Hand-over after the visit: waterproof fishing drone

The customer makes fishing tackle and sells by catalogue to shore anglers, clubs and small charter boats. Their buyers want to put a bait where they can't cast. They need a floating quadcopter that flies the baited line out and lets it go on command. They plan on 3,000 a year.

What it must do:
- Carry 1.2 kg of bait and tackle up to 500 m out and come back.
- Drop the line on command, even when it is snagged and the aircraft is pulling with all it has. Loops are tied in line up to 3 mm thick.
- Show the angler live what hangs below and where it will fall.
- Fly for 23 minutes on a charge without bait.
- Come home by itself if the radio link is lost.

Size and mass:
- The catalogue lists it as a 480 mm machine, measured between opposite motors.
- With the propellers off it goes into the customer's case, 450 x 450 x 240 mm inside.
- 2.5 kg at most, ready to fly without bait.

Where it lives:
- Salt and fresh water, IP67. It lands on water, floats upright and takes off again.
- It may go from a hot car, 45 °C inside the aircraft, straight onto water at 15 °C.
- Hard landings on stone or a deck: allow three times its own weight, all on one side.

Handling:
- Anglers change the battery and take the propellers off on the bank without tools.
- It must be possible to stop it by hand from outside, with everything shut.

The designer's answer:

**Thrust, energy and the 480 mm circle**

I start with mass, because everything else follows from it. I aim for 2.25 kg ready to fly, of which 650 g is battery. With bait that makes 3.45 kg, or 34 N. I want about twice that in thrust, so 67 N, or 17 N a rotor. If the line snags, the aircraft can then pull straight up on it with 67 - 22 = 45 N. That is the load case for the release.

Opposite motors stand 480 mm apart, so neighbours stand 339 mm apart. A 14 inch propeller (356 mm) would strike its neighbour. A 13 inch one (330 mm) leaves 9 mm between the tips. Its ideal hover power is 5.5^1.5 / √(2 x 1.2 x 0.0855) = 28 W a rotor, and with a little over half of the electrical power doing useful work I need about 210 W in all. Six cells at 22.2 V and 4.5 Ah hold 100 Wh. Using 80 per cent gives 80 / 210 = 0.38 h. A 12 inch propeller would need 210 x 330 / 305 = 227 W and give only 21 minutes, so 13 inch it is, with 5.5 inch pitch.

I estimate 3,800 rpm and 0.11 N m in an unladen hover, at 5.5 N a rotor. Speed goes with the root of thrust and torque with thrust itself, so 17 N needs about 6,600 rpm and 0.34 N m. A hover with bait needs about 0.17 N m. A 4008 outrunner wound for 400 rpm/V gives 0.2 N m steadily and 0.35 N m at peak, so it can drive the propeller directly, without a reducer. At full thrust that leaves only 3 per cent over an estimated torque, so the 17 N have to be measured with this propeller; if they aren't reached, the motor must grow.

**A dry hull with wet motors**

Should the motors sit inside? Then four shafts turn in rubbing seals, and each motor leaves 8 or 9 W of heat in a closed hull. I put them outside and let them run wet, with coated windings, rubber-sealed stainless bearings and drains at the foot of each column. Only three still wires a motor enter the hull, each through a tight hole in a rubber grommet. The pod under each motor is closed except for four screw holes, sealed by an O-ring, a backing plate and self-sealing screws.

Separate tube arms are the usual layout. Here each tube would have to be sealed where it joins the body and, to house a speed controller, be more than 24 mm wide inside. I make body and arms as two shell halves instead, with one seam. A silicone cord 2 mm high lies in a groove 2.5 mm deep, and a 0.9 mm tongue squeezes it to 1.6 mm, which is 20 per cent. 32 screws keep that squeeze even. Each has its own O-ring, since its head is wetted.

The hull is ABS with 2 mm walls. Full thrust bends a closed arm so lightly, well under 1 MPa, that handling and moulding set the wall. At 3,000 a year injection moulding pays, and it gives groove, bosses and ribs in one piece. Both halves part at the seam, with drafted walls. Screws for legs and release go into blind inserts, so none of them opens the hull.

Will it float? The outline covers about 0.066 m². With a mean depth near 30 mm the lower half displaces about 2 litres, so the water stands a few millimetres above the seam. The pods alone give a metacentric radius of 4 x 2,463 x 170² / 2.25 million = 126 mm, and the centre of mass can't stand that far above the centre of buoyancy, with the belly 55 mm below the seam and the motor bells ending 54 mm above it. So it stays upright.

Hull air cooled from 45 to 15 °C loses 30/318 of its pressure, about 9.5 kPa. A fully closed hull would suck at every seal on each landing, and its barometer would misread the height. Two breathing membranes on top of the hatch cure both: at 7 kPa they pass 2 x 3.1 x 3 = 19 litres a minute, and the cooling draws in less than half a litre.

**Changing the pack on the bank**

The hatch opening is 146 x 74 mm, for a pack of 140 x 45 mm. Six thumb screws pull the hatch onto hard stops, which squeeze a 3 mm foam gasket to 2.1 mm whoever tightens them. The hatch also carries the satellite receiver and compass on a mast, away from the power leads. A key and a peg stop mast and hatch from going on the wrong way round, which would turn the compass.

A booted rocker on the left side works a transistor switch on the power board and so cuts all four drives from outside. The board has an 80 A fuse for 4 x 15 A at peak. Those 60 A are all that an XT60 plug is rated for, so the pack plugs in by an XT90 pair, rated for 90 A, and the fuse guards the plug too. It has no low-voltage cut-off, because that would stop the motors in the air. The flight controller reads the voltage and lands the aircraft.

**A release that can always be drawn**

If the line hung on a servo arm, 45 N at 10 mm would put 0.45 N m on the gears, and the servo would have to hold the bait throughout the flight. I hang the loop on a 3 mm stainless pin, carried on both sides. Shut, the pin sees 45 x 8.6 / 4 = 97 N mm, or 37 MPa. As it is drawn, its tip leaves the first lug before the loop falls. The line then hangs on the overhang, and a thin one can lie up to 5.1 mm from the second lug, where 45 x 5.1 = 230 N mm makes 87 MPa. Friction at loop, lug and guide is then at most about 2.6 x 0.3 x 45 = 35 N, or 0.35 N m at the horn. The waterproof servo stalls at 1.18 N m. The horn swings 60 degrees on a 10 mm crank and draws the pin 10 mm, so its tip ends inside the second lug and the 5.1 mm gap stands open.

A sealed camera on the same carrier looks down at bait and water. Servo and camera plug into two sealed M8 sockets in the belly, so the release comes off with the hull shut.

**Legs**

Three times the weight on one skid is 66 N, or 33 N a leg. The legs lean out 32 degrees, so the moment at the socket's mouth is 33 x 40 = 1.3 N m. In 6.35 x 1.6 mm carbon tube that is 56 MPa, which is modest. A stone under the middle of a skid bends it with at most 66 x 248 / 4 = 4.1 N m, or 173 MPa, which the same tube also bears, since pultruded carbon stands about 600 MPa in bending. Sockets and skid corners are moulded in glass-filled nylon and bonded to the tubes. The lowest part of the release, the camera, stands 25 mm off the ground.

**The other pieces**

Propellers are moulded in the same nylon, with edges 0.4 mm thick so that they fill. Motor pedestals, bells and propeller nuts are turned from 6061 and, but for the silver nuts, anodised; shafts are turned and ground from 316. Each propeller screws onto an M6 stud, left-handed under the clockwise ones, so drag tightens it and a hand takes it off. Stators with their magnet rings, bearings, electronic modules, servo, camera and tubes are bought; the power board is made for this aircraft.

**Putting it together**

Motors go onto the upper shell first, and their leads through the grommets. Sockets, power board, speed controllers and tray go into the lower shell. Each motor lead has a loop, so the upper shell can be held above the lower while the motors are plugged in. Then I close the seam, snap in the rocker, and fit gear and release from below. Pack, hatch and propellers come last.

**Against the brief**

- 480 mm between opposite motors: met.
- Case: met as drawn, 395 x 395 x 210 mm. The moved stop may add 30 mm of height at most.
- Mass: 2.25 kg by estimate, or 2.4 kg with the larger pack that the 23 minutes need. That leaves 100 g, of which the XT90 pair takes 7 g more than an XT60 pair would; the rest is for the pack's protection and the moved stop. To be weighed.
- 1.2 kg of bait: met on paper, with thrust twice the weight, or 67 / 36.3 = 1.8 times if the aircraft grows to 2.5 kg; to be tested.
- 23 minutes: not met, with 22.8 on paper and a fifth of the charge left. The pack must grow to 5.5 Ah. At the same length and height it would be 55 mm wide, and the tray's fence would then reach 29.6 mm from the middle, onto the heads of the tray's screws at 30 mm and over the window for the leads. The pack's outer size, with its protection, has to be settled with its maker before the tray, the leads and perhaps a larger hatch opening can be drawn. At the full 2.5 kg a hover takes 210 x (2.5 / 2.25)^1.5 = 246 W, and 0.8 x 122 / 246 = 0.40 h makes 24 minutes, still too close to do without the test.
- 500 m and back: energy met. At 5 m/s it takes about 17 of the 80 Wh. Radio range is to be tested.
- Drop under a snag: met by calculation for a pull straight up; slanting pulls, which can reach √(67² - 22²) = 63 N, or 0.49 N m at the horn, are to be tested. Loops of 3 mm: met, with a 5.1 mm gap.
- Live picture: fitted, its range to be tested. Return on lost link: fitted, to be tested.
- IP67, floating, taking off from water, and hot hull onto cold water: to be tested. So is the wet motors' life in salt water; the silver nuts and the servo horn are still bare and must be clear anodised for it.
- Hard landing: met in the carbon tubes by calculation, also at 2.5 kg, where the 173 MPa become 192; the moulded sockets and corners, the hull's inserts and the bonded joints are to be tested.
- No tools for battery and propellers: met. Stop from outside: not met safely, since seen from above the middle of the rocker lies only 33 mm clear of two propeller discs, and a hand that reaches in can be struck. A smaller sealed switch must take over on top of the mast, where a hand comes from above and stays over the blades; above the satellite receiver the rocker and its plug would reach 206 + 38 = 244 mm, too high for the case. The new switch's height, its lead down the mast and through the hatch, and the satellite reception under it have to be worked out.

I accept some weak spots, but not the one that can start a fire. With full bait, hover power rises to about 400 W and endurance falls to 12 minutes. The pack has no protection of its own. It must get a fuse and a board that stops unsafe charging but never cuts the motors in flight, at a little more mass. The fuse's rating, a charging path apart from the motors' and the room for both have to be worked out with the larger pack. Nor do I accept that the video transmitter runs hot in closed air, even on its heat sink: its temperature in a hull at 45 °C has to be worked out against its maker's limit, and the sink enlarged if it is too high. The arms don't fold.

For the buyer: the model that follows doesn't have the moved stop or the larger, protected pack yet. It can't be released until the stop has moved, the pack is made safe and the video transmitter is shown to stay within its maker's temperature limit. We can't promise your 23 minutes without the larger pack, nor with it until they have been flown.

design.py (build123d, millimetres) builds the pieces and their assembly, and ends with product, the parts list, where each made piece names the folder of its shop programs. Its other words: bodies: what moves as one, the first standing still; joins: how the copies of a body hold; joints: a tree, each at 0 in the pose drawn; holds_by: the pair that keeps a setting, or hand, or load; flexible: thin and springy; loops: pins that close a linkage; cables: drawn only; order: each copy with the way it comes from, and how far; show: about six seconds of the product at work; in_place: wound, tied or threaded where it sits; carries: the load of its use; yearly: how many are made in a year; spec: the ratings, loads, sizes and flows of such a product; drives: what moves each axis; tools: tool points with their payload; balances: it walks, flies, swims or balances. Part 1 of 3:

FILE: design.py
"""Waterproof fishing quadcopter, 480 mm. The nose points to -x and the switch is on the left side, -y."""

import math
from bisect import bisect
from functools import cache

from build123d import *


# Hull. Heights of the hull and of all that it carries count from the seam.
SEAM = 108
ARM = 240
ARMS = {"front left": 225, "rear left": 315, "rear right": 45, "front right": 135}
WAIST, SIDE_R, POD_R, NECK_R = 99, 180, 28, 10
BELT_H, BELT_OUT, BELT_EDGE = 4, 2.5, 1.2
WALL, INNER_RIM = 2, 4.6
DRAFT = 1
# Along an arm: distance from the middle, height of its ridge, how upright the flank is, how broad the shoulder
UPPER_ROWS = [(0, 49, 0.68, 0.68), (45, 46, 0.66, 0.64), (90, 38.8, 0.64, 0.58), (125, 32, 0.65, 0.55), (160, 25.5, 0.68, 0.56), (195, 20, 0.73, 0.6), (220, 17, 0.8, 0.7), (ARM, 16.7, 0.87, 0.88)]
LOWER_ROWS = [(0, 53, 0.85, 0.68), (45, 47.5, 0.78, 0.61), (90, 38, 0.7, 0.54), (125, 31, 0.68, 0.53), (160, 25.3, 0.72, 0.58), (195, 20.3, 0.8, 0.67), (220, 18.5, 0.86, 0.73), (ARM, 20.5, 0.9, 0.78)]
FAN_END, RIBS = 170, 6  # the skin's section curves fan out from the middle, and stand square to the arm from FAN_END on
SEAL_IN, SEAL_W, SEAL_H, GROOVE_W, GROOVE_H, TONGUE_W, TONGUE_H = 2.3, 1.7, 2, 2.6, 2.5, 1.8, 0.9
SEAM_SCREW_IN, SEAM_SCREW_ANGLES, POD_SCREW_ANGLES, SEAM_SCREW_FLOOR = 9, (0, 20, 38), (-120, 0, 120), 3  # 66 mm apart at most
PILOT, CLEAR_2, HEAD_BORE, BOSS_D, POST_D, TUBE_D, RIB = 1.8, 2.5, 5.1, 6.2, 4.8, 7.6, 1.2  # for 2.2 mm tapping screws
RING_D, RING_CORD, RING_GROOVE_W, RING_GROOVE_H, SEAM_SCREW_HOLE = 2.2, 0.8, 1, 0.6, 2.3  # each seam screw comes with an O-ring captive under its head
INSERT_D, INSERT_L, INSERT_HOLE, INSERT_BOSS, CLEAR_3 = 4, 5, 6.5, 8, 3.4  # M3 heat-set insert
ARM_RIBS, ARM_RIB_H, ARM_RIB_L = (96, 160, 195), 5, 70  # cross ribs in each arm
POD_TOP = 17
POD_CEILING, POD_SEAT_D = 13.2, 32.4
POD_PILOT_D, POD_PILOT_H = 9.5, 1  # centres the motor on a pod that is closed under it
POD_RING_D, POD_RING_CORD, POD_GROOVE_W, POD_GROOVE_H = 25, 1.5, 2, 1.15  # O-ring 25 x 1.5
LEAD_AT, LEAD_PAD_TOP, LEAD_PAD_UNDER = 206, 18.8, 14.9
GROMMET_L, GROMMET_W, GROMMET_LIP = 10.4, 5.4, 0.9
GROMMET_GRIP, GROMMET_BEAD, GROMMET_BORE = 0.35, 0.7, 0.87  # a side over its hole, and a wire's hole as a share of the wire
MAIN_D, BRANCH_D, PHASE_D = 4, 2.6, 2.3  # silicone wire of 12, 16 and 18 AWG
SIGNAL_D, SERVO_CORE_D = 2.2, 1.3  # sheathed lead of two to six cores, and a core of the servo's lead
PHASE_PITCH, LEAD_BOW = 3.1, 5
DIMPLES = [(189, 6, tuple(ARMS)), (172, 4, ("rear left", "rear right"))]  # distance from the middle, diameter, arms

# Hatch
HATCH_L, HATCH_W, HATCH_R, HATCH_T, HATCH_TOP, ARCH_R = 163, 101, 7, 2.2, 51.2, 340
GASKET_T, GASKET_W, GASKET_SQUEEZE = 3, 4.6, 0.9  # self-adhesive closed-cell foam, bonded to the hatch round its lip
SKIRT_T, STOP_D = 1.8, 6.4  # skirt and screw collars land on the seat
SEAT_DROP = HATCH_T + GASKET_T - GASKET_SQUEEZE
OPENING_L, OPENING_W, OPENING_R, LIP_T, LIP_H = 146, 74, 8, 1.5, 4
LUG_L, LUG_REACH, PEG_L, PEG_DEPTH = 14, 7.5, 10, 8  # turned end for end, the hatch stands with its peg on the lug in the opening
ROOF_R, SKIRT_ROOT_R, LIP_ROOT_R = HATCH_T / 2, SKIRT_T / 2, 0.5  # inside the lip, inside the skirt, and between lip and gasket
HUMP_H = 17.3
HUMP_ACROSS = [(0, 1.02), (16, 0.96), (27, 0.42), (38, 0), (43, 0), (48, 0), (54, 0)]  # half a section: y and share of the hump's height
HATCH_SCREWS = [(x, side * y) for x, y in ((-75, 43.5), (0, 45.5), (75, 43.5)) for side in (-1, 1)]
THUMB_D, THUMB_H, THUMB_NECK, THUMB_L, THUMB_FLUTES = 8, 7.5, 6, 10, 20
VENT_X, VENT_Z, VENT_TILT, VENT_D, VENT_BORE, VENT_T, VENT_CHAMFER = 50.5, 56.9, 25, 31, 20, 1.2, 0.3
MEMBRANE_D, MEMBRANE_T = 24, 0.2
PLENUM_H = 0.4  # a hollow under each membrane lets all of its open face breathe, and its floor backs it under water
MAST_D, COLLAR_D, COLLAR_TOP, MAST_FOOT = 16, 20.5, 70, 64
MAST_KEY_W, MAST_KEY_H, MAST_WALL, MAST_FLOOR = 2.4, 3, 1.6, 1.8  # the key stands toward the nose
MAST_KEY_DRAFT = 5  # the halves of the mast's mould shut on each other in its notch
CAP_D, CAP_SEAM, CAP_TOP = 70, 97, 102
GPS_Z, GPS_D = 92.5, 44
GPS_PLUG, GPS_SOCKET_H, GPS_FLANGE = (4.6, 9), 6, 1  # latching 6-way pair in the floor under the mast
SWITCH_Y, SWITCH_Z, SWITCH_TILT = -67.5, 41.3, 19
BEZEL_L, BEZEL_W, BEZEL_TOP = 36, 31, 2.8
BOOT_L, BOOT_W, BOOT_FRAME_W, BOOT_FRAME_H = 29, 23, 1.6, 1.2
SWITCH_GASKET_T, BEZEL_GAP = 2, 1.35  # self-adhesive closed-cell foam
CUTOUT_L, CUTOUT_W, CUTOUT_PLAY = 28, 22, 0.2  # KCD4 rocker
ROCKER_PIVOT, ROCKER_THROW = 2, 16

# Motor, from the top of its pod
FLANGE_D, FLANGE_T, COLUMN_D, MOTOR_PCD = 25, 3, 15, 19
STATOR_SEAT, PEDESTAL_H, PEDESTAL_BORE, PEDESTAL_MOUTH = 12, 31.5, 7.5, POD_PILOT_D + 0.1
SHAFT_D, BEARING_D, BEARING_W, SHIM_T, LOWER_BEARING_Z = 4, 9, 4, 0.5, 4.2  # bearing 684-2RS
DRAIN_W, DRAIN_H = 7.4, 4  # a slot toward the hull drains and rinses the foot of the column, and passes the shaft's clip
WEEP_D, WEEP_Z = 2, LOWER_BEARING_Z + BEARING_W + 1.3  # drains the bore between the bearings
STATOR_D, STATOR_H, STATOR_Z, SLOTS, MAGNETS = 40, 8, 21.8, 18, 24
BELL_D, BELL_Z, BELL_SEAM, BELL_TOP, HUB_BOSS_D, HUB_Z = 46, 21, 31.3, 36.5, 15, 39
RING_BORE, BELL_SPIGOT_Z, BELL_CEILING, BELL_RECESS = 44, 30, 32, 41.6
BELL_SHAFT_BORE, BEARING_SEAT = SHAFT_D - 0.02, BEARING_D - 0.01  # pressed
BELL_SPIGOT_D, STATOR_SEAT_D = RING_BORE - 0.04, STATOR_SEAT - 0.04  # bonded
SET_SCREW_Z, SET_SCREW_WAY, SET_SCREW_THREAD_END = 34.2, 3.1, 7
SET_SCREW_ANGLES = (0, 180)  # holes, screws and flats stand opposite each other and keep the rotor in balance
SHAFT_Z, SHAFT_TOP, SHAFT_FLAT, SHAFT_FLAT_L, CLIP_GROOVE, CLIP_T = 2.1, 36.7, 0.4, 3.4, 3.2, 0.6
STUD_D, STUD_RELIEF, STUD_TOP = 6, 4.6, 50  # M6, left hand under a clockwise propeller
PLATE_D, PLATE_T, PLATE_HOLE = 29, 1.21, 3.2

# Propeller 13 x 5.5, from the underside of its hub
HUB_D, HUB_H, HUB_BORE = 18, 11.5, 10
NUT_H, NUT_TIP_R, NUT_TIP_ANGLE = 11.5, 6.5, 45
NUT_SPIGOT, NUT_SPIGOT_D, NUT_THREAD, NUT_HOLE = 10.5, HUB_BORE + 0.08, 12, 14.5  # knurled and pressed into the hub
# Along a blade: radius, reach of the leading and of the trailing edge, their heights, thickness
BLADE_ROWS = [(6, 5, 5, 7.2, 4.2, 4.2), (14, 8, 9, 8.9, 2.5, 3.9), (26, 11.5, 17, 10.4, 0.9, 3.2), (40, 13, 20.5, 10.8, 0.2, 2.8), (56, 12, 18.5, 10.6, 0.5, 2.5), (90, 10, 14, 9, 3, 2), (130, 8, 9, 7.6, 4.7, 1.6), (165, 6, 5.5, 6.7, 5.1, 1.3)]
BLADE_EDGE = 0.4  # the land where the mould parts
PROP_ANGLES = {"front left": 139, "rear left": 29, "rear right": 177, "front right": 37}
BELL_ANGLES = {"front left": 220, "rear left": 325, "rear right": 334, "front right": 311}
CLOCKWISE, ANTICLOCKWISE = ("front left", "rear right"), ("rear left", "front right")

# Landing gear
FOOT_AT, LEG_LEAN, GEAR_TUBE_D, GEAR_TUBE_WALL = 124, 32, 6.35, 1.6  # 1/4 x 1/8 inch carbon tube
SLEEVE_D, SLEEVE_LEG, SLEEVE_IN, SLEEVE_OUT, GUSSET_T = 9, 21, 16, 11.5, 3
LEG_START, LEG_L, GLUE_GAP, LEG_BORE = 6.5, 85.5, 0.1, 6.5
CORE_HOLE_D, CORE_HOLE_X, CORE_HOLE_TOP = 3.4, 2.2, 9  # under each corner
SOCKET_D, SOCKET_MOUTH = 10.4, 75
LEG_PAD_Z, SOCKET_SPIGOT, SOCKET_SPIGOT_D, POCKET_AT, POCKET_L = -30.5, 8, 9.8, 128.6, 14.6
SOCKET_EAR_AT, SOCKET_EAR_Y, SOCKET_TAIL_AT, SOCKET_EAR_R, SOCKET_EAR_T = 131, 9.2, 117, 4.1, 3

# Inside the hull
BOARD_L, BOARD_W, BOARD_R, BOARD_T, BOARD_Z = 76, 66, 3, 1.6, -40
BOARD_SCREWS = [(x, y) for x in (-15, 15) for y in (-28, 28)]
BRANCH_PAD_AT, BRANCH_PAD_Y = 39, 3.2
BATTERY_PADS = {"plus": (4.5, -28), "minus": (-4.5, -28)}
BOARD_PLUGS = {"rocker": (-19, -7), "controller": (19, 1), "servo": (-19, 1), "video": (-31, 1)}  # under the tray's windows
PLUG_H, PLUG_PITCH = 6, 2  # JST PH, with 2, 3 and 4 poles
ROCKER_PLUG_H, ROCKER_PLUG_PITCH = 7, 2.5  # JST XH, so that the rocker's lead and the servo's can't change places
ESC_AT, ESC_L, ESC_W, ESC_Z, ESC_HOLES = 126, 54, 24, -14, (-23, 23)
PHASE_PLUG, PHASE_SOCKET_X, PHASE_SOCKET_H, PHASE_POLES = (5.3, 13.5), 17.5, 8, 3.5  # MR30 pair
NOSE_L, GRIP_L = 4.5, 6  # of the small keyed plugs
CONTACT_GRIP = 0.04  # how much a plug's sprung contacts are spread
LOOP_AT = 68  # each motor lead doubles back here, so that the upper shell stands 200 mm off with its plugs in
TRAY_Z, TRAY_T, TRAY_WALL, TRAY_WALL_H, WING_L, WING_W = -20, 2, 1.6, 8, 88, 134
POST_FINS = 11
TRAY_WINDOWS = [((-31, 0), 36, 34), ((31, 0), 36, 34), ((-2, -33.5), 36, 13)]  # over the board's plugs, and for the leads with their XT90
NEST_PLAY, NEST_H = 0.4, 5  # the fence that squares the flight controller
TRAY_SCREWS = [(x, y) for x in (-60, 60) for y in (-30, 30)]
BATTERY_L, BATTERY_W, BATTERY_H, STRAP_W, STRAP_T = 140, 45, 48, 20, 1.2
DECK = TRAY_Z + TRAY_T
XT_L, XT_W, XT_H, XT_PIN, XT_PITCH, XT_GRIP = 20, 10.5, 21, 4.5, 10.9, 10  # XT90 pair, mated in the hand and laid on the pack under its strap
XT_X, XT_Z = -XT_GRIP / 2, DECK + BATTERY_H + XT_W / 2
CONTROLLER_AT, CONTROLLER_SIZE = (16, 48), (50, 32, 14)
FOAM_L, FOAM_W, FOAM_R, FOAM_T = 30, 20, 2, 2
VIDEO_AT, VIDEO_SIZE = (0, -54), (40, 22, 7)
SINK_T, SINK_H, SINK_FIN_T, SINK_PITCH, SINK_FINS = 2.5, 18, 1, 6, 3  # the heat sink at each end of the video transmitter
RECEIVER_AT, RECEIVER_SIZE = (-28, 48), (22, 34, 9)

# Bait release and camera
BELLY_Z, BELLY_T, BELLY_D, BELLY_PCD, BELLY_PILOT_X = -55, 2.5, 76, 58, -14
SPRUE_WELL_D, SPRUE_WELL_H = 7, 0.8  # in the carrier, for the stub of the lower shell's sprue
PORTS = {"servo": ((4, 52), -90), "camera": ((-20, 52), 180)}  # sealed sockets in the belly: place, and the way that the lead leaves
PORT_PAD_AT, PORT_PAD_L, PORT_PAD_W, PORT_PAD_R = (-8, 46), 48, 36, 12
M8_D, M8_FLAT, M8_BACK, M8_FLANGE_D, M8_FLANGE_T, M8_NOSE, M8_NUT_T = 8, 3.5, 9, 13.5, 3, 6, 4  # M8 connector to IEC 61076-2-104
M8_PLUG_D, M8_PLUG_H, M8_TAIL_Z, M8_TAIL_L = 10, 24, 19, 14
M8_RING_D, M8_RING_CORD, M8_GROOVE_W, M8_GROOVE_H = 9, 1, 1.3, 0.75  # O-ring 9 x 1
CARRIER_T, SERVO_X, SERVO_Y, PIN_D, PIN_BORE = 3.2, 46, 5.5, 3, 3.2
SERVO_L, SERVO_W, SERVO_H, SERVO_AXIS_IN, SERVO_EAR_Y, SERVO_HOLES = 38.6, 18.8, 30.4, 9.5, 12, (48, 10)  # standard servo
SPLINE_D, SPLINE_TEETH = 5.9, 25  # 25T servo spline
CRANK, SWING, LINK_L, HORN_T, LINK_T = 10, 60, 14, 3.04, 1.52
PIN_TIP, PIN_HEAD_D, PIN_HEAD_L, PIN_FLAT, PIVOT_D = -6, 6.35, 7, 2, 3
FORK_X, LUG_T, LUG_WIDTHS = (-4.3, 4.3, 20), 3.6, (13, 13, 9)
CAMERA_X, CAMERA_SIZE, CAMERA_SCREW_Y = -59, (26, 26, 20), 8  # it looks down at the bait and the water
CARRIER_Z = BELLY_Z - CARRIER_T
SERVO_Z = CARRIER_Z - 0.5 - SERVO_W / 2
CRANK_PIN_X = SERVO_X - CRANK * math.sin(math.radians(SWING / 2))
PIN_Z = SERVO_Z - CRANK * math.cos(math.radians(SWING / 2))
PIN_EYE_X = CRANK_PIN_X - LINK_L
SERVO_MID_X = SERVO_X + SERVO_AXIS_IN - SERVO_L / 2

UP = (Align.CENTER, Align.CENTER, Align.MIN)
DOWN = (Align.CENTER, Align.CENTER, Align.MAX)


def polar(radius, angle):
    return Vector(radius * math.cos(math.radians(angle)), radius * math.sin(math.radians(angle)))


def on_arms(*points):
    """The same places on each of the four arms."""
    return [Vector(*p).rotate(Axis.Z, angle) for angle in ARMS.values() for p in points]


def between(rows, x):
    """The row at x, on cubic splines through the given rows that leave both ends level."""
    k = min(max(bisect([r[0] for r in rows], x) - 1, 0), len(rows) - 2)
    spans = [b[0] - a[0] for a, b in zip(rows, rows[1:])]
    t, row = (x - rows[k][0]) / spans[k], []
    for values in list(zip(*rows))[1:]:
        rates, slopes = [(b - a) / h for a, b, h in zip(values, values[1:], spans)], [0] * len(rows)
        for i in [*range(1, len(spans))] * 12:
            slopes[i] = (spans[i] * (3 * rates[i - 1] - slopes[i - 1]) + spans[i - 1] * (3 * rates[i] - slopes[i + 1])) / (2 * (spans[i - 1] + spans[i]))
        row.append(values[k] + spans[k] * t * (t * (3 - 2 * t) * rates[k] + (1 - t) ** 2 * slopes[k] + t * (t - 1) * slopes[k + 1]))
    return row


def turned(*profile):
    """A solid of revolution about z, from (radius, z) corners."""
    return Solid.revolve(Face(Wire.make_polygon([(r, 0, z) for r, z in profile])), 360, Axis.Z)


def post(d, z0, z1, at=(0, 0), draft=0.5):
    """A round boss or hole, d across at z0, that widens toward z1 by its draft."""
    grown = d / 2 + abs(z1 - z0) * math.tan(math.radians(draft))
    return turned((0, z0), (d / 2, z0), (grown, z1), (0, z1)).moved(Pos(*tuple(at)[:2]))


def pad(length, width, corner, z0, z1, at=(0, 0), draft=DRAFT):
    """A rounded block, of that size at z0, that widens toward z1 by its draft."""
    with BuildPart() as block:
        with BuildSketch(Plane(origin=(*tuple(at)[:2], z0))):
            RectangleRounded(length, width, corner) if corner else Rectangle(length, width)
        extrude(amount=abs(z1 - z0), dir=(0, 0, math.copysign(1, z1 - z0)), taper=-draft)
    return block.part.solid()


def four(*solids):
    """Features drawn on an arm along +x, repeated on the four arms."""
    return [s.rotate(Axis.Z, angle) for angle in ARMS.values() for s in solids]


# ---------------------------------------------------------------- hull

SIDE_CENTRE = polar(WAIST + SIDE_R, 45)
POD_CENTRE = Vector(ARM, 0)


def rim(inset):
    """An eighth of the seam's outline, from the waist to the side of the pod on +x: flank, neck and pod."""
    reach, near, far = (POD_CENTRE - SIDE_CENTRE).length, SIDE_R - NECK_R, POD_R + NECK_R
    turn = math.degrees(math.acos((reach**2 + near**2 - far**2) / (2 * reach * near)))
    neck = SIDE_CENTRE + (POD_CENTRE - SIDE_CENTRE).normalized().rotate(Axis.Z, -turn) * near
    flank_end = SIDE_CENTRE + (neck - SIDE_CENTRE).normalized() * (SIDE_R + inset)
    neck_end = POD_CENTRE + (neck - POD_CENTRE).normalized() * (POD_R - inset)
    flank = Edge.make_tangent_arc(polar(WAIST - inset, 45), (1, -1, 0), flank_end)
    throat = Edge.make_tangent_arc(flank_end, flank % 1, neck_end)
    return [flank, throat, Edge.make_tangent_arc(neck_end, throat % 1, (ARM, POD_R - inset, 0))]


@cache
def outline(inset):
    """The whole outline at the seam, that far inside the belt."""
    flank, throat, pod = rim(inset)
    other_end = flank @ 1
    side = Edge.make_three_point_arc(other_end, flank @ 0, (other_end.Y, other_end.X, 0))
    nose = Edge.make_three_point_arc(pod @ 0, (ARM + POD_R - inset, 0, 0), ((pod @ 0).X, -(pod @ 0).Y, 0))
    return Face(Wire(four(side, throat, nose, throat.mirror(Plane.XZ))))


def band(inset, width, z0, z1):
    """A strip that follows the outline."""
    return Solid.extrude((outline(inset - width / 2) - outline(inset + width / 2)).face().moved(Pos(0, 0, z0)), (0, 0, z1 - z0))


def rib(rows, path, at, side, base, less):
    """The four poles of the curve that runs from the seam, that far along its path, up to the arm's ridge."""
    foot = path @ at
    fan = min((foot.X - (path @ 0).X) / (FAN_END - (path @ 0).X), 1)
    r = foot.X * fan**2 * (3 - 2 * fan)
    height, flank, shoulder = between(rows, r)
    slope = (between(rows, r + 0.01)[0] - between(rows, abs(r - 0.01))[0]) / 0.02
    ridge, inward, rise = Vector(r, 0, side * (height - less)), Vector(r - foot.X, -foot.Y, 0), flank * (height - less)
    knee = foot + inward.normalized() * rise * math.tan(math.radians(2 * DRAFT)) + Vector(0, 0, side * rise)
    return [foot + Vector(0, 0, side * base), knee, ridge - inward * shoulder - Vector(0, 0, side * slope * inward.X * shoulder), ridge]


def dome(rows, side, inside=False):
    """The skin of a half shell, or the room under it: patches that run tangent from rib to rib, mirrored about each arm and closed by round pods."""
    edges, base, less = (rim(INNER_RIM), -0.5, WALL) if inside else (rim(BELT_OUT), 0.5, 0)
    path = Wire(edges)
    flank, throat = (e.length / path.length for e in edges[:2])
    stations, step, patches = [flank * k / RIBS for k in range(RIBS + 1)] + [flank + throat, 1], 0.0001, []
    for a, b in zip(stations, stations[1:]):
        first, near, far, last = (rib(rows, path, at, side, base, less) for at in (a, a + step, b - step, b))
        third = (b - a) / 3 / step
        patches.append(Face.make_bezier_surface([first, [p + (q - p) * third for p, q in zip(first, near)], [p + (q - p) * third for p, q in zip(last, far)], last]))
    pod = Face.revolve(Edge.make_bezier(*last), 180, Axis((ARM, 0, 0), (0, 0, -1)))
    faces = four(*patches, *(p.mirror(Plane.XZ) for p in patches), pod)
    floor = Face(Wire([e for f in faces for e in f.edges() if e.length > 1 and abs((e @ 0.5).Z - side * base) < 0.001]))
    return Solid(Shell([*faces, floor])).fix()


def belt(side):
    with BuildPart() as strip:
        extrude(outline(0), BELT_H, dir=(0, 0, side), taper=DRAFT)
        fillet(strip.faces().sort_by(Axis.Z)[-1 if side > 0 else 0].edges(), BELT_EDGE)
    return strip.part


@cache
def arch(drop):
    """All that lies under the hatch's arch, lowered by drop."""
    return Solid.make_cylinder(ARCH_R - drop, 4 * HATCH_W, Plane(origin=(0, -2 * HATCH_W, HATCH_TOP - ARCH_R), x_dir=(0, 0, -1), z_dir=(0, 1, 0)))


def arch_z(x, drop=0):
    return HATCH_TOP - ARCH_R + math.sqrt((ARCH_R - drop) ** 2 - x * x)


def seam_screws():
    """On one arm: each screw's place, and the way from it to the nearest wall."""
    spots = [(SIDE_CENTRE + polar(SIDE_R + SEAM_SCREW_IN, 225 + a), 45 + a) for a in SEAM_SCREW_ANGLES]
    return [*spots, *((Vector(p.X, -p.Y), -way) for p, way in spots[1:]), *((POD_CENTRE + polar(POD_R - SEAM_SCREW_IN, a), a) for a in POD_SCREW_ANGLES)]


def pilot(z0, z1, at):
    """The tapered hole for a tapping screw, from its mouth at z0."""
    return post(PILOT + 0.1, z0, z1, at, -0.52)


def tied_boss(d, at, way, z1):
    """A screw boss that stands on the seam, with its rib to the wall."""
    tie = pad(SEAM_SCREW_IN - 3, RIB, 0, math.copysign(0.6, z1), z1, ((SEAM_SCREW_IN - 3) / 2, 0), 0.5)
    return post(d, 0, z1).fuse(tie).rotate(Axis.Z, way).moved(Pos(at))


def cross_ribs(rows, side):
    """Low ribs across the hollow of each arm; the leads run clear of them."""
    edges = [(r, between(rows, r)[0] - WALL - ARM_RIB_H) for r in ARM_RIBS]
    return four(*(pad(RIB - 0.1, ARM_RIB_L, 0, side * z, side * (z + 2 * ARM_RIB_H), (r, 0), 0.6) for r, z in edges))


def grommet_shape(grow, z0, z1, at=(0, 0), draft=DRAFT):
    return pad(GROMMET_W + 2 * grow, GROMMET_L + 2 * grow, GROMMET_W / 2 + grow - 0.4, z0, z1, at, draft)


def insert_top(x):
    return arch_z(abs(x) + INSERT_D / 2, SEAT_DROP) - 0.1


SWITCH_SEAT = Location((0, SWITCH_Y, SWITCH_Z), (SWITCH_TILT, 0, 0))


def under_switch(drop):
    return Solid.make_box(100, 100, 60).moved(SWITCH_SEAT * Pos(-50, -50, -60 - drop))


def switch_cutout():
    """The hole for the rocker, square to its seat."""
    return pad(CUTOUT_L + CUTOUT_PLAY, CUTOUT_W + CUTOUT_PLAY, 0, 1, -WALL - 1, draft=0).moved(SWITCH_SEAT)


def hatch_lug(grow, z0, z1):
    """The lug that stands into the opening from its right side."""
    return pad(LUG_L + 2 * grow, 2 * (LUG_REACH + grow), 3, z0, z1, (0, OPENING_W / 2))


@cache
def upper_outside():
    across = math.cos(math.radians(SWITCH_TILT))
    with BuildPart() as shell:
        add(dome(UPPER_ROWS, 1))
        add(belt(1))
        add(band(SEAL_IN, TONGUE_W, -TONGUE_H, 0))
        # Hatch collar and switch pad, both under the arch of the seat
        add(pad(HATCH_L + 1, HATCH_W + 1, HATCH_R + 0.5, HATCH_TOP, 20))
        add(pad(BEZEL_L + 1, BEZEL_W * across + 4, 2.5, HATCH_TOP, 20, (0, SWITCH_Y + 1.5)) & under_switch(0))
        add(pad(HATCH_L + 8, HATCH_W + 12, HATCH_R, 20, 60, draft=0) - arch(SEAT_DROP), mode=Mode.SUBTRACT)
        add([post(INSERT_D, insert_top(x) - INSERT_HOLE, 60, (x, y), 0) for x, y in HATCH_SCREWS], mode=Mode.SUBTRACT)
        # Motor pads with their pilots, pads for the leads, and the dimples on the arms
        add(four(post(FLANGE_D, POD_TOP, POD_TOP - 3, POD_CENTRE, 20), grommet_shape(GROMMET_LIP, LEAD_PAD_TOP, LEAD_PAD_UNDER, (LEAD_AT, 0), 20)))
        pilot_r, pilot_top = POD_PILOT_D / 2, POD_TOP + POD_PILOT_H
        add(four(turned((0, POD_TOP), (pilot_r, POD_TOP), (pilot_r, pilot_top - 0.3), (pilot_r - 0.3, pilot_top), (0, pilot_top)).moved(Pos(POD_CENTRE))))
        for r, d, names in DIMPLES:
            z = between(UPPER_ROWS, r)[0]
            add([post(d - 1, z - 0.6, z + 2, polar(r, ARMS[name]), 35) for name in names], mode=Mode.SUBTRACT)
    return shell.part


@cache
def upper_room():
    across = math.cos(math.radians(SWITCH_TILT))
    with BuildPart() as room:
        add(dome(UPPER_ROWS, 1, inside=True))
        # Undersides of the hatch seat and of the switch pad
        add(pad(HATCH_L - 3, HATCH_W - 3, HATCH_R - 1.5, HATCH_TOP, 20))
        add(pad(HATCH_L + 8, HATCH_W + 2, HATCH_R, 20, 60, draft=0) - arch(SEAT_DROP + WALL), mode=Mode.SUBTRACT)
        add(pad(BEZEL_L - 3, BEZEL_W * across - 2.6, 1, HATCH_TOP, 20, (0, SWITCH_Y + 0.4)) & under_switch(WALL))
        add(pad(OPENING_L, OPENING_W, OPENING_R, HATCH_TOP, 20) - hatch_lug(0, 40, HATCH_TOP + 1))
        add(switch_cutout())
        add([post(INSERT_BOSS, insert_top(x) - INSERT_HOLE - 1.5, 60, (x, y)) for x, y in HATCH_SCREWS], mode=Mode.SUBTRACT)
        # Seats for backing plates, each with a groove round its screws, and for grommets
        add(four(post(POD_SEAT_D, POD_CEILING, POD_TOP + 2, POD_CENTRE, 0), grommet_shape(1.5, LEAD_PAD_UNDER, POD_TOP + 3, (LEAD_AT, 0))), mode=Mode.SUBTRACT)
        inner, outer = ((POD_RING_D + POD_RING_CORD + way * POD_GROOVE_W) / 2 for way in (-1, 1))
        groove = turned((inner, POD_CEILING - 1), (outer, POD_CEILING - 1), (outer, POD_CEILING + POD_GROOVE_H), (inner, POD_CEILING + POD_GROOVE_H))
        add(four(groove.moved(Pos(POD_CENTRE)), grommet_shape(0, POD_TOP + 4, 10, (LEAD_AT, 0), 0)))
        add(four(post(POD_PILOT_D - 2.5, POD_TOP + POD_PILOT_H - WALL - 0.6, 10, POD_CENTRE, 10), *(post(CLEAR_3, POD_TOP + 1, 10, POD_CENTRE + polar(MOTOR_PCD / 2, a), 0) for a in range(45, 360, 90))))
        # Ribs, and the seam bosses, cored down to the skin
        add(cross_ribs(UPPER_ROWS, 1), mode=Mode.SUBTRACT)
        add(four(*(tied_boss(BOSS_D, at, way, 30) - pilot(-0.2, 31, at) for at, way in seam_screws())), mode=Mode.SUBTRACT)
    return room.part


def make_upper_shell():
    with BuildPart() as shell:
        add(upper_outside())
        add(upper_room(), mode=Mode.SUBTRACT)
    return shell.part


BELLY_SCREWS = [polar(BELLY_PCD / 2, a) for a in (90, 210, 330)]
SOCKET_SCREWS = [(SOCKET_EAR_AT, -SOCKET_EAR_Y), (SOCKET_EAR_AT, SOCKET_EAR_Y), (SOCKET_TAIL_AT, 0)]
ESC_SCREWS = [(ESC_AT + x, 0) for x in ESC_HOLES]


def pocket_shape(grow, z0, z1):
    return pad(POCKET_L + 2 * grow, SOCKET_SPIGOT_D + 2 * grow, SOCKET_SPIGOT_D / 2 + grow - 1, z0, z1, (POCKET_AT, 0))


def flange_outline(grow, z, shift=0):
    """The three-cornered outline round a leg socket's screws."""
    return Wire.make_polygon([(x + shift, y, z) for x, y in SOCKET_SCREWS]).offset_2d(SOCKET_EAR_R + grow)


def flange_shape(grow, z0, z1, draft=DRAFT):
    return Solid.make_loft([flange_outline(grow, z0), flange_outline(grow + abs(z1 - z0) * math.tan(math.radians(draft)), z1)], ruled=True)


def port_place(name):
    """The outer face of the belly at a socket: z points out of the hull, and x along the plug's lead."""
    at, way = PORTS[name]
    return Pos(*at, BELLY_Z) * Rot(0, 0, way) * Rot(180, 0, 0)


def m8_shank(grow, z0, z1):
    """A socket's threaded shank, with the flat that keeps it from turning."""
    return post(M8_D + 2 * grow, z0, z1, draft=0) - pad(2, M8_D, 0, z0, z1, (M8_FLAT + grow + 1, 0), 0)


def screw_post(at, z):
    """A post for a tapping screw; those that carry the battery have four fins."""
    fins = [pad(*size, 0, z - 1, -60, at, 0.6) for size in ((POST_FINS, RIB - 0.1), (RIB - 0.1, POST_FINS))] if z == TRAY_Z else []
    return post(POST_D, z, -60, at) + fins - pilot(z + 0.2, z - 19, at)


@cache
def lower_outside():
    with BuildPart() as shell:
        add(dome(LOWER_ROWS, -1))
        add(belt(-1))
        # Belly pad for the release, with a recess that centres it and a lobe for its sockets
        add(post(BELLY_D, BELLY_Z, -35, draft=10))
        add(pad(PORT_PAD_L, PORT_PAD_W, PORT_PAD_R, BELLY_Z, -35, PORT_PAD_AT, 10))
        add([post(INSERT_D, BELLY_Z + INSERT_HOLE, BELLY_Z - 1, p, 0) for p in BELLY_SCREWS], mode=Mode.SUBTRACT)
        add(post(8.1, BELLY_Z + 1.2, BELLY_Z - 1, (BELLY_PILOT_X, 0)), mode=Mode.SUBTRACT)
        # Pads and pockets for the leg sockets
        add(four(flange_shape(0.4, LEG_PAD_Z, -22, 5)))
        add(four(flange_shape(1.3, LEG_PAD_Z, -40, 3)), mode=Mode.SUBTRACT)
        add(four(pocket_shape(0.15, LEG_PAD_Z + SOCKET_SPIGOT + 0.2, LEG_PAD_Z - 4), *(post(INSERT_D, LEG_PAD_Z + INSERT_HOLE, LEG_PAD_Z - 1, p, 0) for p in SOCKET_SCREWS)), mode=Mode.SUBTRACT)
        # Wells for the heads of the seam screws
        add(four(*(post(HEAD_BORE, -SEAM_SCREW_FLOOR, -45, at) for at, _ in seam_screws())), mode=Mode.SUBTRACT)
    return shell.part


@cache
def lower_room():
    with BuildPart() as room:
        add(dome(LOWER_ROWS, -1, inside=True))
        add(post(BELLY_D - 2 * WALL + 0.6, BELLY_Z + BELLY_T, -33, draft=10))
        add(pad(PORT_PAD_L - 2 * WALL + 0.6, PORT_PAD_W - 2 * WALL + 0.6, PORT_PAD_R - WALL + 0.3, BELLY_Z + BELLY_T, -33, PORT_PAD_AT, 10))
        add([post(INSERT_BOSS, BELLY_Z + INSERT_HOLE + 1.5, BELLY_Z, p) for p in BELLY_SCREWS], mode=Mode.SUBTRACT)
        add([m8_shank(0.1, 1, -BELLY_T - 1).moved(port_place(name)) for name in PORTS])
        add(four(flange_shape(3.3, LEG_PAD_Z + WALL, -40)), mode=Mode.SUBTRACT)
        add(four(pocket_shape(1.9, LEG_PAD_Z + SOCKET_SPIGOT + 2.2, -40), *(post(INSERT_BOSS - 0.6, LEG_PAD_Z + INSERT_HOLE + 1.5, -40, p) for p in SOCKET_SCREWS)), mode=Mode.SUBTRACT)
        # Ribs, and posts for power board, tray and speed controllers
        add(cross_ribs(LOWER_ROWS, -1), mode=Mode.SUBTRACT)
        posts = [(p, BOARD_Z) for p in BOARD_SCREWS] + [(p, TRAY_Z) for p in TRAY_SCREWS] + [(p, ESC_Z) for p in on_arms(*ESC_SCREWS)]
        add([screw_post(p, z) for p, z in posts], mode=Mode.SUBTRACT)
        # Tubes for the seam screws, whose O-rings seal on the floors of the wells, and the gasket's groove
        add(four(*(tied_boss(TUBE_D, at, way, -45) for at, way in seam_screws())), mode=Mode.SUBTRACT)
        add(four(*(post(SEAM_SCREW_HOLE, -SEAM_SCREW_FLOOR - 0.1, 0.2, at, 4) for at, _ in seam_screws())))
        add(band(SEAL_IN, GROOVE_W, -GROOVE_H, 0.5))
    return room.part


def make_lower_shell():
    with BuildPart() as shell:
        add(lower_outside())
        add(lower_room(), mode=Mode.SUBTRACT)
    return shell.part


def make_seam_gasket():
    with BuildPart() as gasket:
        with BuildSketch(Plane(origin=(WAIST - SEAL_IN, 0, 0), x_dir=(1, 0, 0), z_dir=(0, 1, 0))):
            RectangleRounded(SEAL_W, SEAL_H, 0.5)
        sweep(path=outline(SEAL_IN).outer_wire())
    return gasket.part


def make_motor_grommet():
    """A plug with a lip outside the wall, a bead inside it, and a tight hole for each wire."""
    wall = LEAD_PAD_TOP - LEAD_PAD_UNDER
    with BuildPart() as grommet:
        add(grommet_shape(GROMMET_LIP, 0, 1, draft=0))
        add(grommet_shape(GROMMET_GRIP, 0, -wall, draft=0))
        add(grommet_shape(GROMMET_BEAD, -wall, -wall - 1.2, draft=-35))
        add([post(round(GROMMET_BORE * PHASE_D, 1), 2, -wall - 2, (0, k * PHASE_PITCH), 0) for k in (-1, 0, 1)], mode=Mode.SUBTRACT)
    return grommet.part


# ---------------------------------------------------------------- hatch and mast


def hump(drop):
    """The hatch's top, arched fore and aft, with the hump that carries the mast; lowered by drop."""
    across = [(-y, h) for y, h in HUMP_ACROSS[:0:-1]] + HUMP_ACROSS
    spans, reach, sections = len(across) - 3, HATCH_L / 2 + 2.5, []
    for k in range(-12, 13):
        x = reach * k / 12
        height = HUMP_H * (1 - (k / 12) ** 2) ** 1.5
        top = Edge.make_bspline([(x, y, arch_z(x) + height * h - drop * (1 + 0.12 * (h > 0))) for y, h in across], [0] * 3 + list(range(spans + 1)) + [spans] * 3, 3)
        sections.append(Wire([top, *Wire.make_polygon([top @ 1, (x, across[-1][0], 25), (x, across[0][0], 25), top @ 0], close=False).edges()]))
    return Solid.make_loft(sections)


VENT_SEATS = [Rot(0, 0, a) * Location((VENT_X, 0, VENT_Z), (0, VENT_TILT, 0)) for a in (0, 180)]
VENT_FLARE = VENT_TILT + 3
VENT_FLOOR = 0.2 - VENT_T


def thumb_seat(x):
    return round(arch_z(max(abs(x) - THUMB_NECK / 2, 0)) + 0.6, 1)


def inside_skirt(grow):
    inset = SKIRT_T - grow
    return pad(HATCH_L - 2 * inset, HATCH_W - 2 * inset, HATCH_R - inset, 30, 60, draft=-DRAFT / 2)


def hatch_hollow(blank, radius):
    """A hollow under the hatch, rounded where its walls meet the roof."""
    with BuildPart() as hollow:
        add(blank)
        fillet(hollow.faces().sort_by(SortBy.AREA)[-2:].sort_by(Axis.Z)[-1].edges(), radius)
    return hollow.part


def mast_key(grow):
    """The tapered key across the mast's wall at its foot."""
    return pad(2 * (MAST_WALL + grow), MAST_KEY_W + 2 * grow, 0, MAST_FOOT + MAST_KEY_H + 4 * grow, MAST_FOOT - 1, (-MAST_D / 2 + 0.1, 0), MAST_KEY_DRAFT)


@cache
def hatch_outside():
    rim_r = VENT_D / 2 + 1.2
    with BuildPart() as hatch:
        add(hump(0) & pad(HATCH_L - 1, HATCH_W - 1, HATCH_R - 0.5, COLLAR_TOP + 2, 30))
        add(arch(SEAT_DROP), mode=Mode.SUBTRACT)
        add(hatch_hollow(inside_skirt(0) & arch(HATCH_T), SKIRT_ROOT_R), mode=Mode.SUBTRACT)
        # The lip that finds the opening, notched for the lug on the right and drawn out to a peg on the left
        lip = pad(OPENING_L - 0.2, OPENING_W - 0.2, OPENING_R, HATCH_TOP, 30, draft=-DRAFT) & arch(HATCH_T - 0.5)
        add(lip - arch(HATCH_T + LIP_H))
        gasket_face = hatch.faces().filter_by(GeomType.CYLINDER).filter_by(lambda face: face.inner_wires()).sort_by(SortBy.AREA)[-1]
        fillet(gasket_face.inner_wires()[0].edges(), LIP_ROOT_R)
        add(lip & pad(PEG_L, 10, 0, arch_z(0, SEAT_DROP) - PEG_DEPTH, HATCH_TOP, (0, -OPENING_W / 2), 5))
        add(hatch_lug(0.5, arch_z(0, HATCH_T + 0.4), 40), mode=Mode.SUBTRACT)
        # Stops and seats of the thumb screws, the mast's collar and the seats of the vents
        add([post(STOP_D, arch_z(x, SEAT_DROP) - 1, 60, (x, y)) & (arch(HATCH_T - 0.5) - arch(SEAT_DROP)) for x, y in HATCH_SCREWS])
        add([post(THUMB_NECK + 0.6, thumb_seat(x), arch_z(x) - 1.3, (x, y), 3) for x, y in HATCH_SCREWS])
        add(post(COLLAR_D, COLLAR_TOP, COLLAR_TOP - 5, draft=8))
        add([turned((0, 0), (rim_r, 0), (rim_r + 2.4, -2), (rim_r + 4.7, -6), (0, -6)).moved(seat) for seat in VENT_SEATS])
        add([post(VENT_D - 1.1, VENT_FLOOR, 2, draft=VENT_FLARE).moved(seat) for seat in VENT_SEATS], mode=Mode.SUBTRACT)
        add([post(VENT_BORE, VENT_FLOOR, VENT_FLOOR - PLENUM_H, draft=-VENT_FLARE).moved(seat) for seat in VENT_SEATS], mode=Mode.SUBTRACT)
        add(post(MAST_D + GLUE_GAP, MAST_FOOT, COLLAR_TOP + 1) - mast_key(0), mode=Mode.SUBTRACT)
    return hatch.part


@cache
def hatch_room():
    with BuildPart() as room:
        add(hatch_hollow(hump(HATCH_T - 0.1) & pad(OPENING_L - 2 * LIP_T - 1.6, OPENING_W - 2 * LIP_T - 1.6, OPENING_R - LIP_T, COLLAR_TOP, 30, draft=0.6), ROOF_R))
        add(post(COLLAR_D - 0.5, MAST_FOOT - MAST_FLOOR, COLLAR_TOP), mode=Mode.SUBTRACT)
        add(pad(GPS_PLUG[0] + GLUE_GAP, GPS_PLUG[1] + GLUE_GAP, 0, MAST_FOOT + 1, 50, draft=0))
        add([post(CLEAR_3, thumb_seat(x) + 0.2, 30, (x, y), 0.6) for x, y in HATCH_SCREWS])
        # Breathing holes under each membrane
        add([post(2, 66, 45, Vector(side * VENT_X, 0) + polar(5, a), 0) for side in (-1, 1) for a in range(45, 360, 90)])
    return room.part


def make_hatch():
    with BuildPart() as hatch:
        add(hatch_outside())
        add(hatch_room(), mode=Mode.SUBTRACT)
    return hatch.part


GASKET_DROP = HATCH_T + GASKET_T / 2
GASKET_EDGES = [(OPENING_L + 2 * out, OPENING_W + 2 * out, OPENING_R + out) for out in (0.2, 0.2 + GASKET_W)]


def make_hatch_gasket():
    hole, outside = (pad(*edge, 30, 60, draft=0) for edge in GASKET_EDGES)
    middle = ((outside - hole) & arch(GASKET_DROP)).faces().sort_by(SortBy.AREA).filter_by(lambda face: face.inner_wires()).sort_by(Axis.Z)[-1]
    with BuildPart() as gasket:
        thicken(middle, GASKET_T / 2, both=True)
    return gasket.part


def make_vent_cover():
    flare = VENT_T * math.tan(math.radians(VENT_FLARE))
    foot = (VENT_D - 1.2) / 2
    with BuildPart() as cover:
        add(turned((MEMBRANE_D / 2 + 0.1, 0), (foot, 0), (foot + flare, VENT_T), (VENT_BORE / 2 + VENT_CHAMFER, VENT_T), (VENT_BORE / 2, VENT_T - VENT_CHAMFER), (VENT_BORE / 2, MEMBRANE_T), (MEMBRANE_D / 2 + 0.1, MEMBRANE_T)))
    return cover.part


def make_vent_membrane():
    with BuildPart() as film:
        Cylinder(MEMBRANE_D / 2, MEMBRANE_T, align=UP)
    return film.part


GPS_POSTS = [polar(GPS_D / 2 - 3, a) for a in (0, 100, 180, 260)]  # uneven; with the mast's key and the hatch's peg they turn the compass to the nose


def mast_body(wall):
    stem, lip = MAST_D / 2 - wall, CAP_D / 2 - wall
    foot, top = MAST_FOOT - bool(wall), CAP_SEAM + bool(wall)
    with BuildPart() as body:
        with BuildSketch(Plane.XZ):
            with BuildLine():
                Polyline((lip, CAP_SEAM - 2), (lip + 0.05, top), (0, top), (0, foot), (stem, foot), (stem + 0.15, 80))
                Bezier((stem + 0.15, 80), (stem + 0.2, 88 + wall), (stem + 5, 87.5 + wall), (22, 89.5 + wall))
                Bezier((22, 89.5 + wall), (30, 91 + wall * 0.9), (lip - 0.05, 91.5 + wall), (lip, CAP_SEAM - 2))
            make_face()
        revolve(axis=Axis.Z)
    return body.part


@cache
def mast_outside():
    with BuildPart() as mast:
        add(mast_body(0))
        add(mast_key(GLUE_GAP / 2), mode=Mode.SUBTRACT)
    return mast.part


@cache
def mast_room():
    with BuildPart() as room:
        add(mast_body(MAST_WALL))
        add([post(3, GPS_Z, 85, p).fuse(post(1.6, GPS_Z + 1.6, GPS_Z, p, 0)) for p in GPS_POSTS], mode=Mode.SUBTRACT)
    return room.part


def make_mast():
    with BuildPart() as mast:
        add(mast_outside())
        add(mast_room(), mode=Mode.SUBTRACT)
    return mast.part


def make_antenna_cap():
    edge, lip, rise = CAP_D / 2 + 0.05, CAP_D / 2 - 1.7, CAP_TOP - CAP_SEAM
    with BuildPart() as cap:
        with BuildSketch(Plane.XZ):
            with BuildLine():
                Polyline((lip - 1.3, 0.9), (lip - 1.2, -1.6), (lip - 0.3, -1.6), (lip, -1.2), (lip, 0), (edge, 0), (edge - 0.03, 1))
                RadiusArc((edge - 0.03, 1), (edge - 1.4, 2.5), -1.5)
                TangentArc((0, rise), (edge - 1.4, 2.5), tangent=(1, 0))
                Line((0, rise), (0, rise - 1.7))
                TangentArc((0, rise - 1.7), (lip - 1.3, 0.9), tangent=(1, 0))
            make_face()
        revolve(axis=Axis.Z)
    return cap.part


def make_thumb_screw():
    head = THUMB_D / 2
    with BuildPart() as screw:
        add(turned((0, -THUMB_L), (1.15, -THUMB_L), (1.5, 0.35 - THUMB_L), (1.5, 0), (THUMB_NECK / 2, 0), (THUMB_NECK / 2, 1.2), (head, 2), (head, THUMB_H - 0.6), (head - 0.6, THUMB_H), (2.8, THUMB_H), (0, THUMB_H - 1.4)))
        with PolarLocations(head, THUMB_FLUTES):
            Box(0.5, 0.5, THUMB_H, rotation=(0, 0, 45), align=UP, mode=Mode.SUBTRACT)
    return screw.part


# ---------------------------------------------------------------- motor and propeller


def make_motor_pedestal():
    seat, bore, mouth = BEARING_SEAT / 2, PEDESTAL_BORE / 2, PEDESTAL_MOUTH / 2
    lower, upper = LOWER_BEARING_Z + BEARING_W, PEDESTAL_H - BEARING_W
    with BuildPart() as pedestal:
        add(turned((mouth + 0.3, 0), (FLANGE_D / 2, 0), (FLANGE_D / 2, FLANGE_T - 0.4), (FLANGE_D / 2 - 0.4, FLANGE_T),
                   (COLUMN_D / 2, FLANGE_T), (COLUMN_D / 2, STATOR_Z), (STATOR_SEAT_D / 2, STATOR_Z), (STATOR_SEAT_D / 2, PEDESTAL_H - 0.4), (STATOR_SEAT_D / 2 - 0.4, PEDESTAL_H),
                   (seat + 0.3, PEDESTAL_H), (seat, PEDESTAL_H - 0.3), (seat, upper), (bore, upper), (bore, lower), (seat, lower), (seat, LOWER_BEARING_Z + 0.1), (mouth, DRAIN_H), (mouth, 0.3)))
        with PolarLocations(MOTOR_PCD / 2, 4, 45):
            Cylinder(1.5, FLANGE_T, align=UP, mode=Mode.SUBTRACT)
        Box(FLANGE_D, DRAIN_W, DRAIN_H, align=(Align.MAX, Align.CENTER, Align.MIN), mode=Mode.SUBTRACT)
        with Locations(Plane.YZ.shift_origin((0, 0, WEEP_Z))):
            Cylinder(WEEP_D / 2, COLUMN_D, align=DOWN, mode=Mode.SUBTRACT)
    return pedestal.part


def make_stator():
    with BuildPart() as stator:
        with BuildSketch():
            Circle(STATOR_D / 2)
            Circle(STATOR_D / 2 - 1.2, mode=Mode.SUBTRACT)
            with PolarLocations(STATOR_D / 2, SLOTS, 180 / SLOTS):
                Rectangle(4, 1.6, mode=Mode.SUBTRACT)
            with PolarLocations(15, SLOTS):
                Rectangle(8.6, 2)
            Circle(11.5)
            Circle(STATOR_SEAT / 2, mode=Mode.SUBTRACT)
        extrude(amount=STATOR_H)
        with Locations((0, 0, STATOR_H / 2)), PolarLocations(15.4, SLOTS):
            Box(6, 3.8, STATOR_H + 3)
    return stator.part


def make_magnet_ring():
    with BuildPart() as ring:
        add(turned((RING_BORE / 2, 0), (BELL_D / 2 - 0.3, 0), (BELL_D / 2, 0.3), (BELL_D / 2, BELL_SEAM - BELL_Z - 0.3), (BELL_D / 2 - 0.3, BELL_SEAM - BELL_Z), (RING_BORE / 2, BELL_SEAM - BELL_Z)))
        with Locations((0, 0, STATOR_Z - BELL_Z)), PolarLocations(STATOR_D / 2 + 1.3, MAGNETS):
            Box(1.9, 4.2, STATOR_H, align=UP)
    return ring.part

def make_bell():
    rim_r, spigot, stud = BELL_D / 2, BELL_SPIGOT_D / 2, STUD_D / 2
    with BuildPart() as bell:
        add(turned((0, SHAFT_TOP + 1.5), (1.9, SHAFT_TOP + 0.8), (1.9, SHAFT_TOP + 0.2), (BELL_SHAFT_BORE / 2, SHAFT_TOP + 0.2), (BELL_SHAFT_BORE / 2, BELL_CEILING), (BELL_RECESS / 2, BELL_CEILING), (BELL_RECESS / 2, BELL_SPIGOT_Z), (spigot - 0.3, BELL_SPIGOT_Z), (spigot, BELL_SPIGOT_Z + 0.3),
                   (spigot, BELL_SEAM), (rim_r - 0.3, BELL_SEAM), (rim_r, BELL_SEAM + 0.3), (rim_r, BELL_TOP - 0.7), (rim_r - 1.2, BELL_TOP), (HUB_BOSS_D / 2, BELL_TOP), (HUB_BOSS_D / 2, HUB_Z),
                   (STUD_RELIEF / 2, HUB_Z), (STUD_RELIEF / 2, HUB_Z + 2), (stud, HUB_Z + 2), (stud, STUD_TOP - 0.7), (stud - 0.7, STUD_TOP), (0, STUD_TOP)))
        for angle in SET_SCREW_ANGLES:
            with Locations(Plane(origin=(0, 0, SET_SCREW_Z), z_dir=polar(1, angle))):
                Cylinder(1.5, rim_r + 1, align=UP, mode=Mode.SUBTRACT)
                with Locations((0, 0, SET_SCREW_THREAD_END)):
                    Cylinder(SET_SCREW_WAY / 2, rim_r, align=UP, mode=Mode.SUBTRACT)
    return bell.part


CLIP_Z = LOWER_BEARING_Z - SHIM_T - CLIP_T


def make_motor_shaft():
    r, groove = SHAFT_D / 2, CLIP_GROOVE / 2
    with BuildPart() as shaft:
        add(turned((0, SHAFT_Z), (r - 0.3, SHAFT_Z), (r, SHAFT_Z + 0.3), (r, CLIP_Z - 0.05), (groove, CLIP_Z - 0.05), (groove, CLIP_Z + CLIP_T), (r, CLIP_Z + CLIP_T), (r, SHAFT_TOP - 0.3), (r - 0.3, SHAFT_TOP), (0, SHAFT_TOP)))
        with Locations((0, 0, SET_SCREW_Z)), PolarLocations(r - SHAFT_FLAT, len(SET_SCREW_ANGLES)):
            Box(1, SHAFT_D, SHAFT_FLAT_L, align=(Align.MIN, Align.CENTER, Align.CENTER), mode=Mode.SUBTRACT)
    return shaft.part


def make_backing_plate():
    with BuildPart() as plate:
        with BuildSketch():
            Circle(PLATE_D / 2)
            with PolarLocations(MOTOR_PCD / 2, 4, 45):
                Circle(PLATE_HOLE / 2, mode=Mode.SUBTRACT)
        extrude(amount=PLATE_T)
    return plate.part


BLADE_STATIONS = [BLADE_ROWS[0][0] + (BLADE_ROWS[-1][0] - BLADE_ROWS[0][0]) * k / 20 for k in range(21)]


def blade_chord(r, hand):
    """Leading edge, trailing edge and thickness at that radius. hand is 1 for anticlockwise, -1 for clockwise."""
    rows = [(0, *BLADE_ROWS[0][1:]), *BLADE_ROWS, (200, 4, 2.5, 5.8, 5.5, 1)]
    lead, trail, high, low, thick = between(rows, r)
    return Vector(r, hand * lead, high), Vector(r, -hand * trail, low), thick


def blade_section(r, hand):
    lead, trail, thick = blade_chord(r, hand)
    land, swell = Vector(0, 0, BLADE_EDGE / 2), Vector(0, 0, thick - BLADE_EDGE)
    back = Edge.make_bezier(lead + land, lead + (trail - lead) * 0.05 + land + swell * 1.2, lead + (trail - lead) * 0.55 + land + swell * 0.9, trail + land)
    face = Edge.make_bezier(trail - land, lead + (trail - lead) * 0.55 - land - swell * 0.05, lead + (trail - lead) * 0.05 - land - swell * 0.35, lead - land)
    return Wire([back, Edge.make_line(trail + land, trail - land), face, Edge.make_line(lead - land, lead + land)])


def propeller(hand, bore=HUB_BORE, draft=0):
    blade = Solid.make_loft([blade_section(r, hand) for r in BLADE_STATIONS])
    with BuildPart() as prop:
        add(turned((0, 0), (HUB_D / 2 - 0.1, 0), (HUB_D / 2, HUB_H / 2), (HUB_D / 2 - 0.1, HUB_H), (0, HUB_H)))
        add([blade, blade.rotate(Axis.Z, 180)])
        add(post(bore, HUB_H, 0, draft=draft), mode=Mode.SUBTRACT)
    return prop.part


def make_clockwise_propeller():
    return propeller(-1)


def make_anticlockwise_propeller():
    return propeller(1)


def nut_dome():
    """The two arcs of the dome, from its tip down to the hub."""
    turn = math.radians(NUT_TIP_ANGLE)
    tip = Edge.make_tangent_arc((0, 0, NUT_H), (1, 0, 0), (NUT_TIP_R * math.sin(turn), 0, NUT_H - NUT_TIP_R * (1 - math.cos(turn))))
    return tip, Edge.make_tangent_arc(tip @ 1, tip % 1, (HUB_D / 2, 0, 0))


def make_dome_nut():
    spigot, foot = NUT_SPIGOT_D / 2, -NUT_SPIGOT
    below = [(0, NUT_H), (0, foot + NUT_HOLE + 0.9), (2.5, foot + NUT_HOLE), (2.5, foot + NUT_THREAD), (STUD_D / 2, foot + NUT_THREAD), (STUD_D / 2, foot), (spigot - 0.5, foot), (spigot, foot + 0.5), (spigot, 0), (HUB_D / 2, 0)]
    with BuildPart() as nut:
        revolve(Face(Wire([*nut_dome(), *Wire.make_polygon([(r, 0, z) for r, z in below], close=False).edges()])), Axis.Z)
    return nut.part


# ---------------------------------------------------------------- landing gear

SKID_Z = SLEEVE_D / 2
FOOT = Vector(FOOT_AT * math.sqrt(2), 0, SKID_Z - SEAM)  # where a leg's axis meets its skid, under the arm on +x
LEG_WAY = Vector(-math.sin(math.radians(LEG_LEAN)), 0, math.cos(math.radians(LEG_LEAN)))
LEG_RAKE = math.degrees(math.asin(-LEG_WAY.X / math.sqrt(2)))
SKID_L = 2 * (FOOT_AT + SLEEVE_OUT - 1)
CORNER_LEG = Rot(0, LEG_RAKE, 0)
CORNER_SKID = Rot(0, 90, 0)


def gear_tube(length):
    with BuildPart() as tube:
        with BuildSketch():
            Circle(GEAR_TUBE_D / 2)
            Circle(GEAR_TUBE_D / 2 - GEAR_TUBE_WALL, mode=Mode.SUBTRACT)
        extrude(amount=length)
    return tube.part


def make_leg():
    return gear_tube(LEG_L)


def make_skid():
    return gear_tube(SKID_L)


def skid_bore():
    return post(GEAR_TUBE_D + GLUE_GAP / 2, 1 - SLEEVE_OUT, SLEEVE_IN + 40).moved(CORNER_SKID)


def core_hole():
    return post(CORE_HOLE_D, CORE_HOLE_TOP, -30, (CORE_HOLE_X, 0), 0.6)


def corner_leg_bore():
    r = LEG_BORE / 2
    return turned((0, LEG_START - 0.6 * r), (r, LEG_START), (r, SLEEVE_LEG + 1), (0, SLEEVE_LEG + 1)).moved(CORNER_LEG)


def corner_blank():
    r = SLEEVE_D / 2
    lean = math.tan(math.radians(LEG_RAKE))
    with BuildPart() as corner:
        with BuildSketch():
            with BuildLine():
                Polyline((-SLEEVE_OUT - r + 1, 0), (SLEEVE_IN, 0), (SLEEVE_IN, r), (1 - SLEEVE_OUT, r))
                RadiusArc((1 - SLEEVE_OUT, r), (-SLEEVE_OUT - r + 1, 0), -r)
            make_face()
        revolve(axis=Axis.X)
        add(post(SLEEVE_D - 0.2, 0, SLEEVE_LEG, draft=0).moved(CORNER_LEG))
        with BuildSketch(Plane.XZ):
            Polygon((0.5 - SLEEVE_OUT, 2), (SLEEVE_IN - 4, 2), (SLEEVE_IN - 4, 4), (14 * lean + 2.5, 9.5), (14 * lean, 15), (16 * lean - 3.6, 17), (0.5 - SLEEVE_OUT, 4), align=None)
        extrude(amount=GUSSET_T / 2, both=True)
        add([skid_bore(), core_hole()], mode=Mode.SUBTRACT)
    return corner.part


def make_skid_corner():
    with BuildPart() as corner:
        add(corner_blank())
        add(corner_leg_bore(), mode=Mode.SUBTRACT)
    return corner.part


def leg_seat(along):
    return Location(FOOT + LEG_WAY * along, (0, -LEG_LEAN, 0))


SOCKET_SHEAR = SOCKET_EAR_T / 2 * math.tan(math.radians(LEG_LEAN))


def socket_bore():
    return post(GEAR_TUBE_D + GLUE_GAP / 2, LEG_START + LEG_L, SOCKET_MOUTH - 5, draft=0.6).moved(leg_seat(0))


def socket_blank():
    """A sleeve round the leg, with a slanted flange that lies on the hull."""
    top = LEG_START + LEG_L + 2
    with BuildPart() as socket:
        add(post(SOCKET_D, SOCKET_MOUTH, top, draft=DRAFT).moved(leg_seat(0)))
        split(bisect_by=Plane.XY.offset(LEG_PAD_Z), keep=Keep.BOTTOM)
        add(post(SOCKET_SPIGOT_D, top, SOCKET_MOUTH + 1, draft=0.6).moved(leg_seat(0)))
        split(bisect_by=Plane.XY.offset(LEG_PAD_Z + SOCKET_SPIGOT), keep=Keep.BOTTOM)
        add(Solid.make_loft([flange_outline(0.05, LEG_PAD_Z, -SOCKET_SHEAR), flange_outline(0, LEG_PAD_Z - SOCKET_EAR_T, SOCKET_SHEAR)], ruled=True))
        add(socket_bore(), mode=Mode.SUBTRACT)
    return socket.part


def make_leg_socket():
    with BuildPart() as socket:
        add(socket_blank())
        add([post(CLEAR_3, LEG_PAD_Z - SOCKET_EAR_T - 1, LEG_PAD_Z + 1, p, 0) for p in SOCKET_SCREWS], mode=Mode.SUBTRACT)
    return socket.part
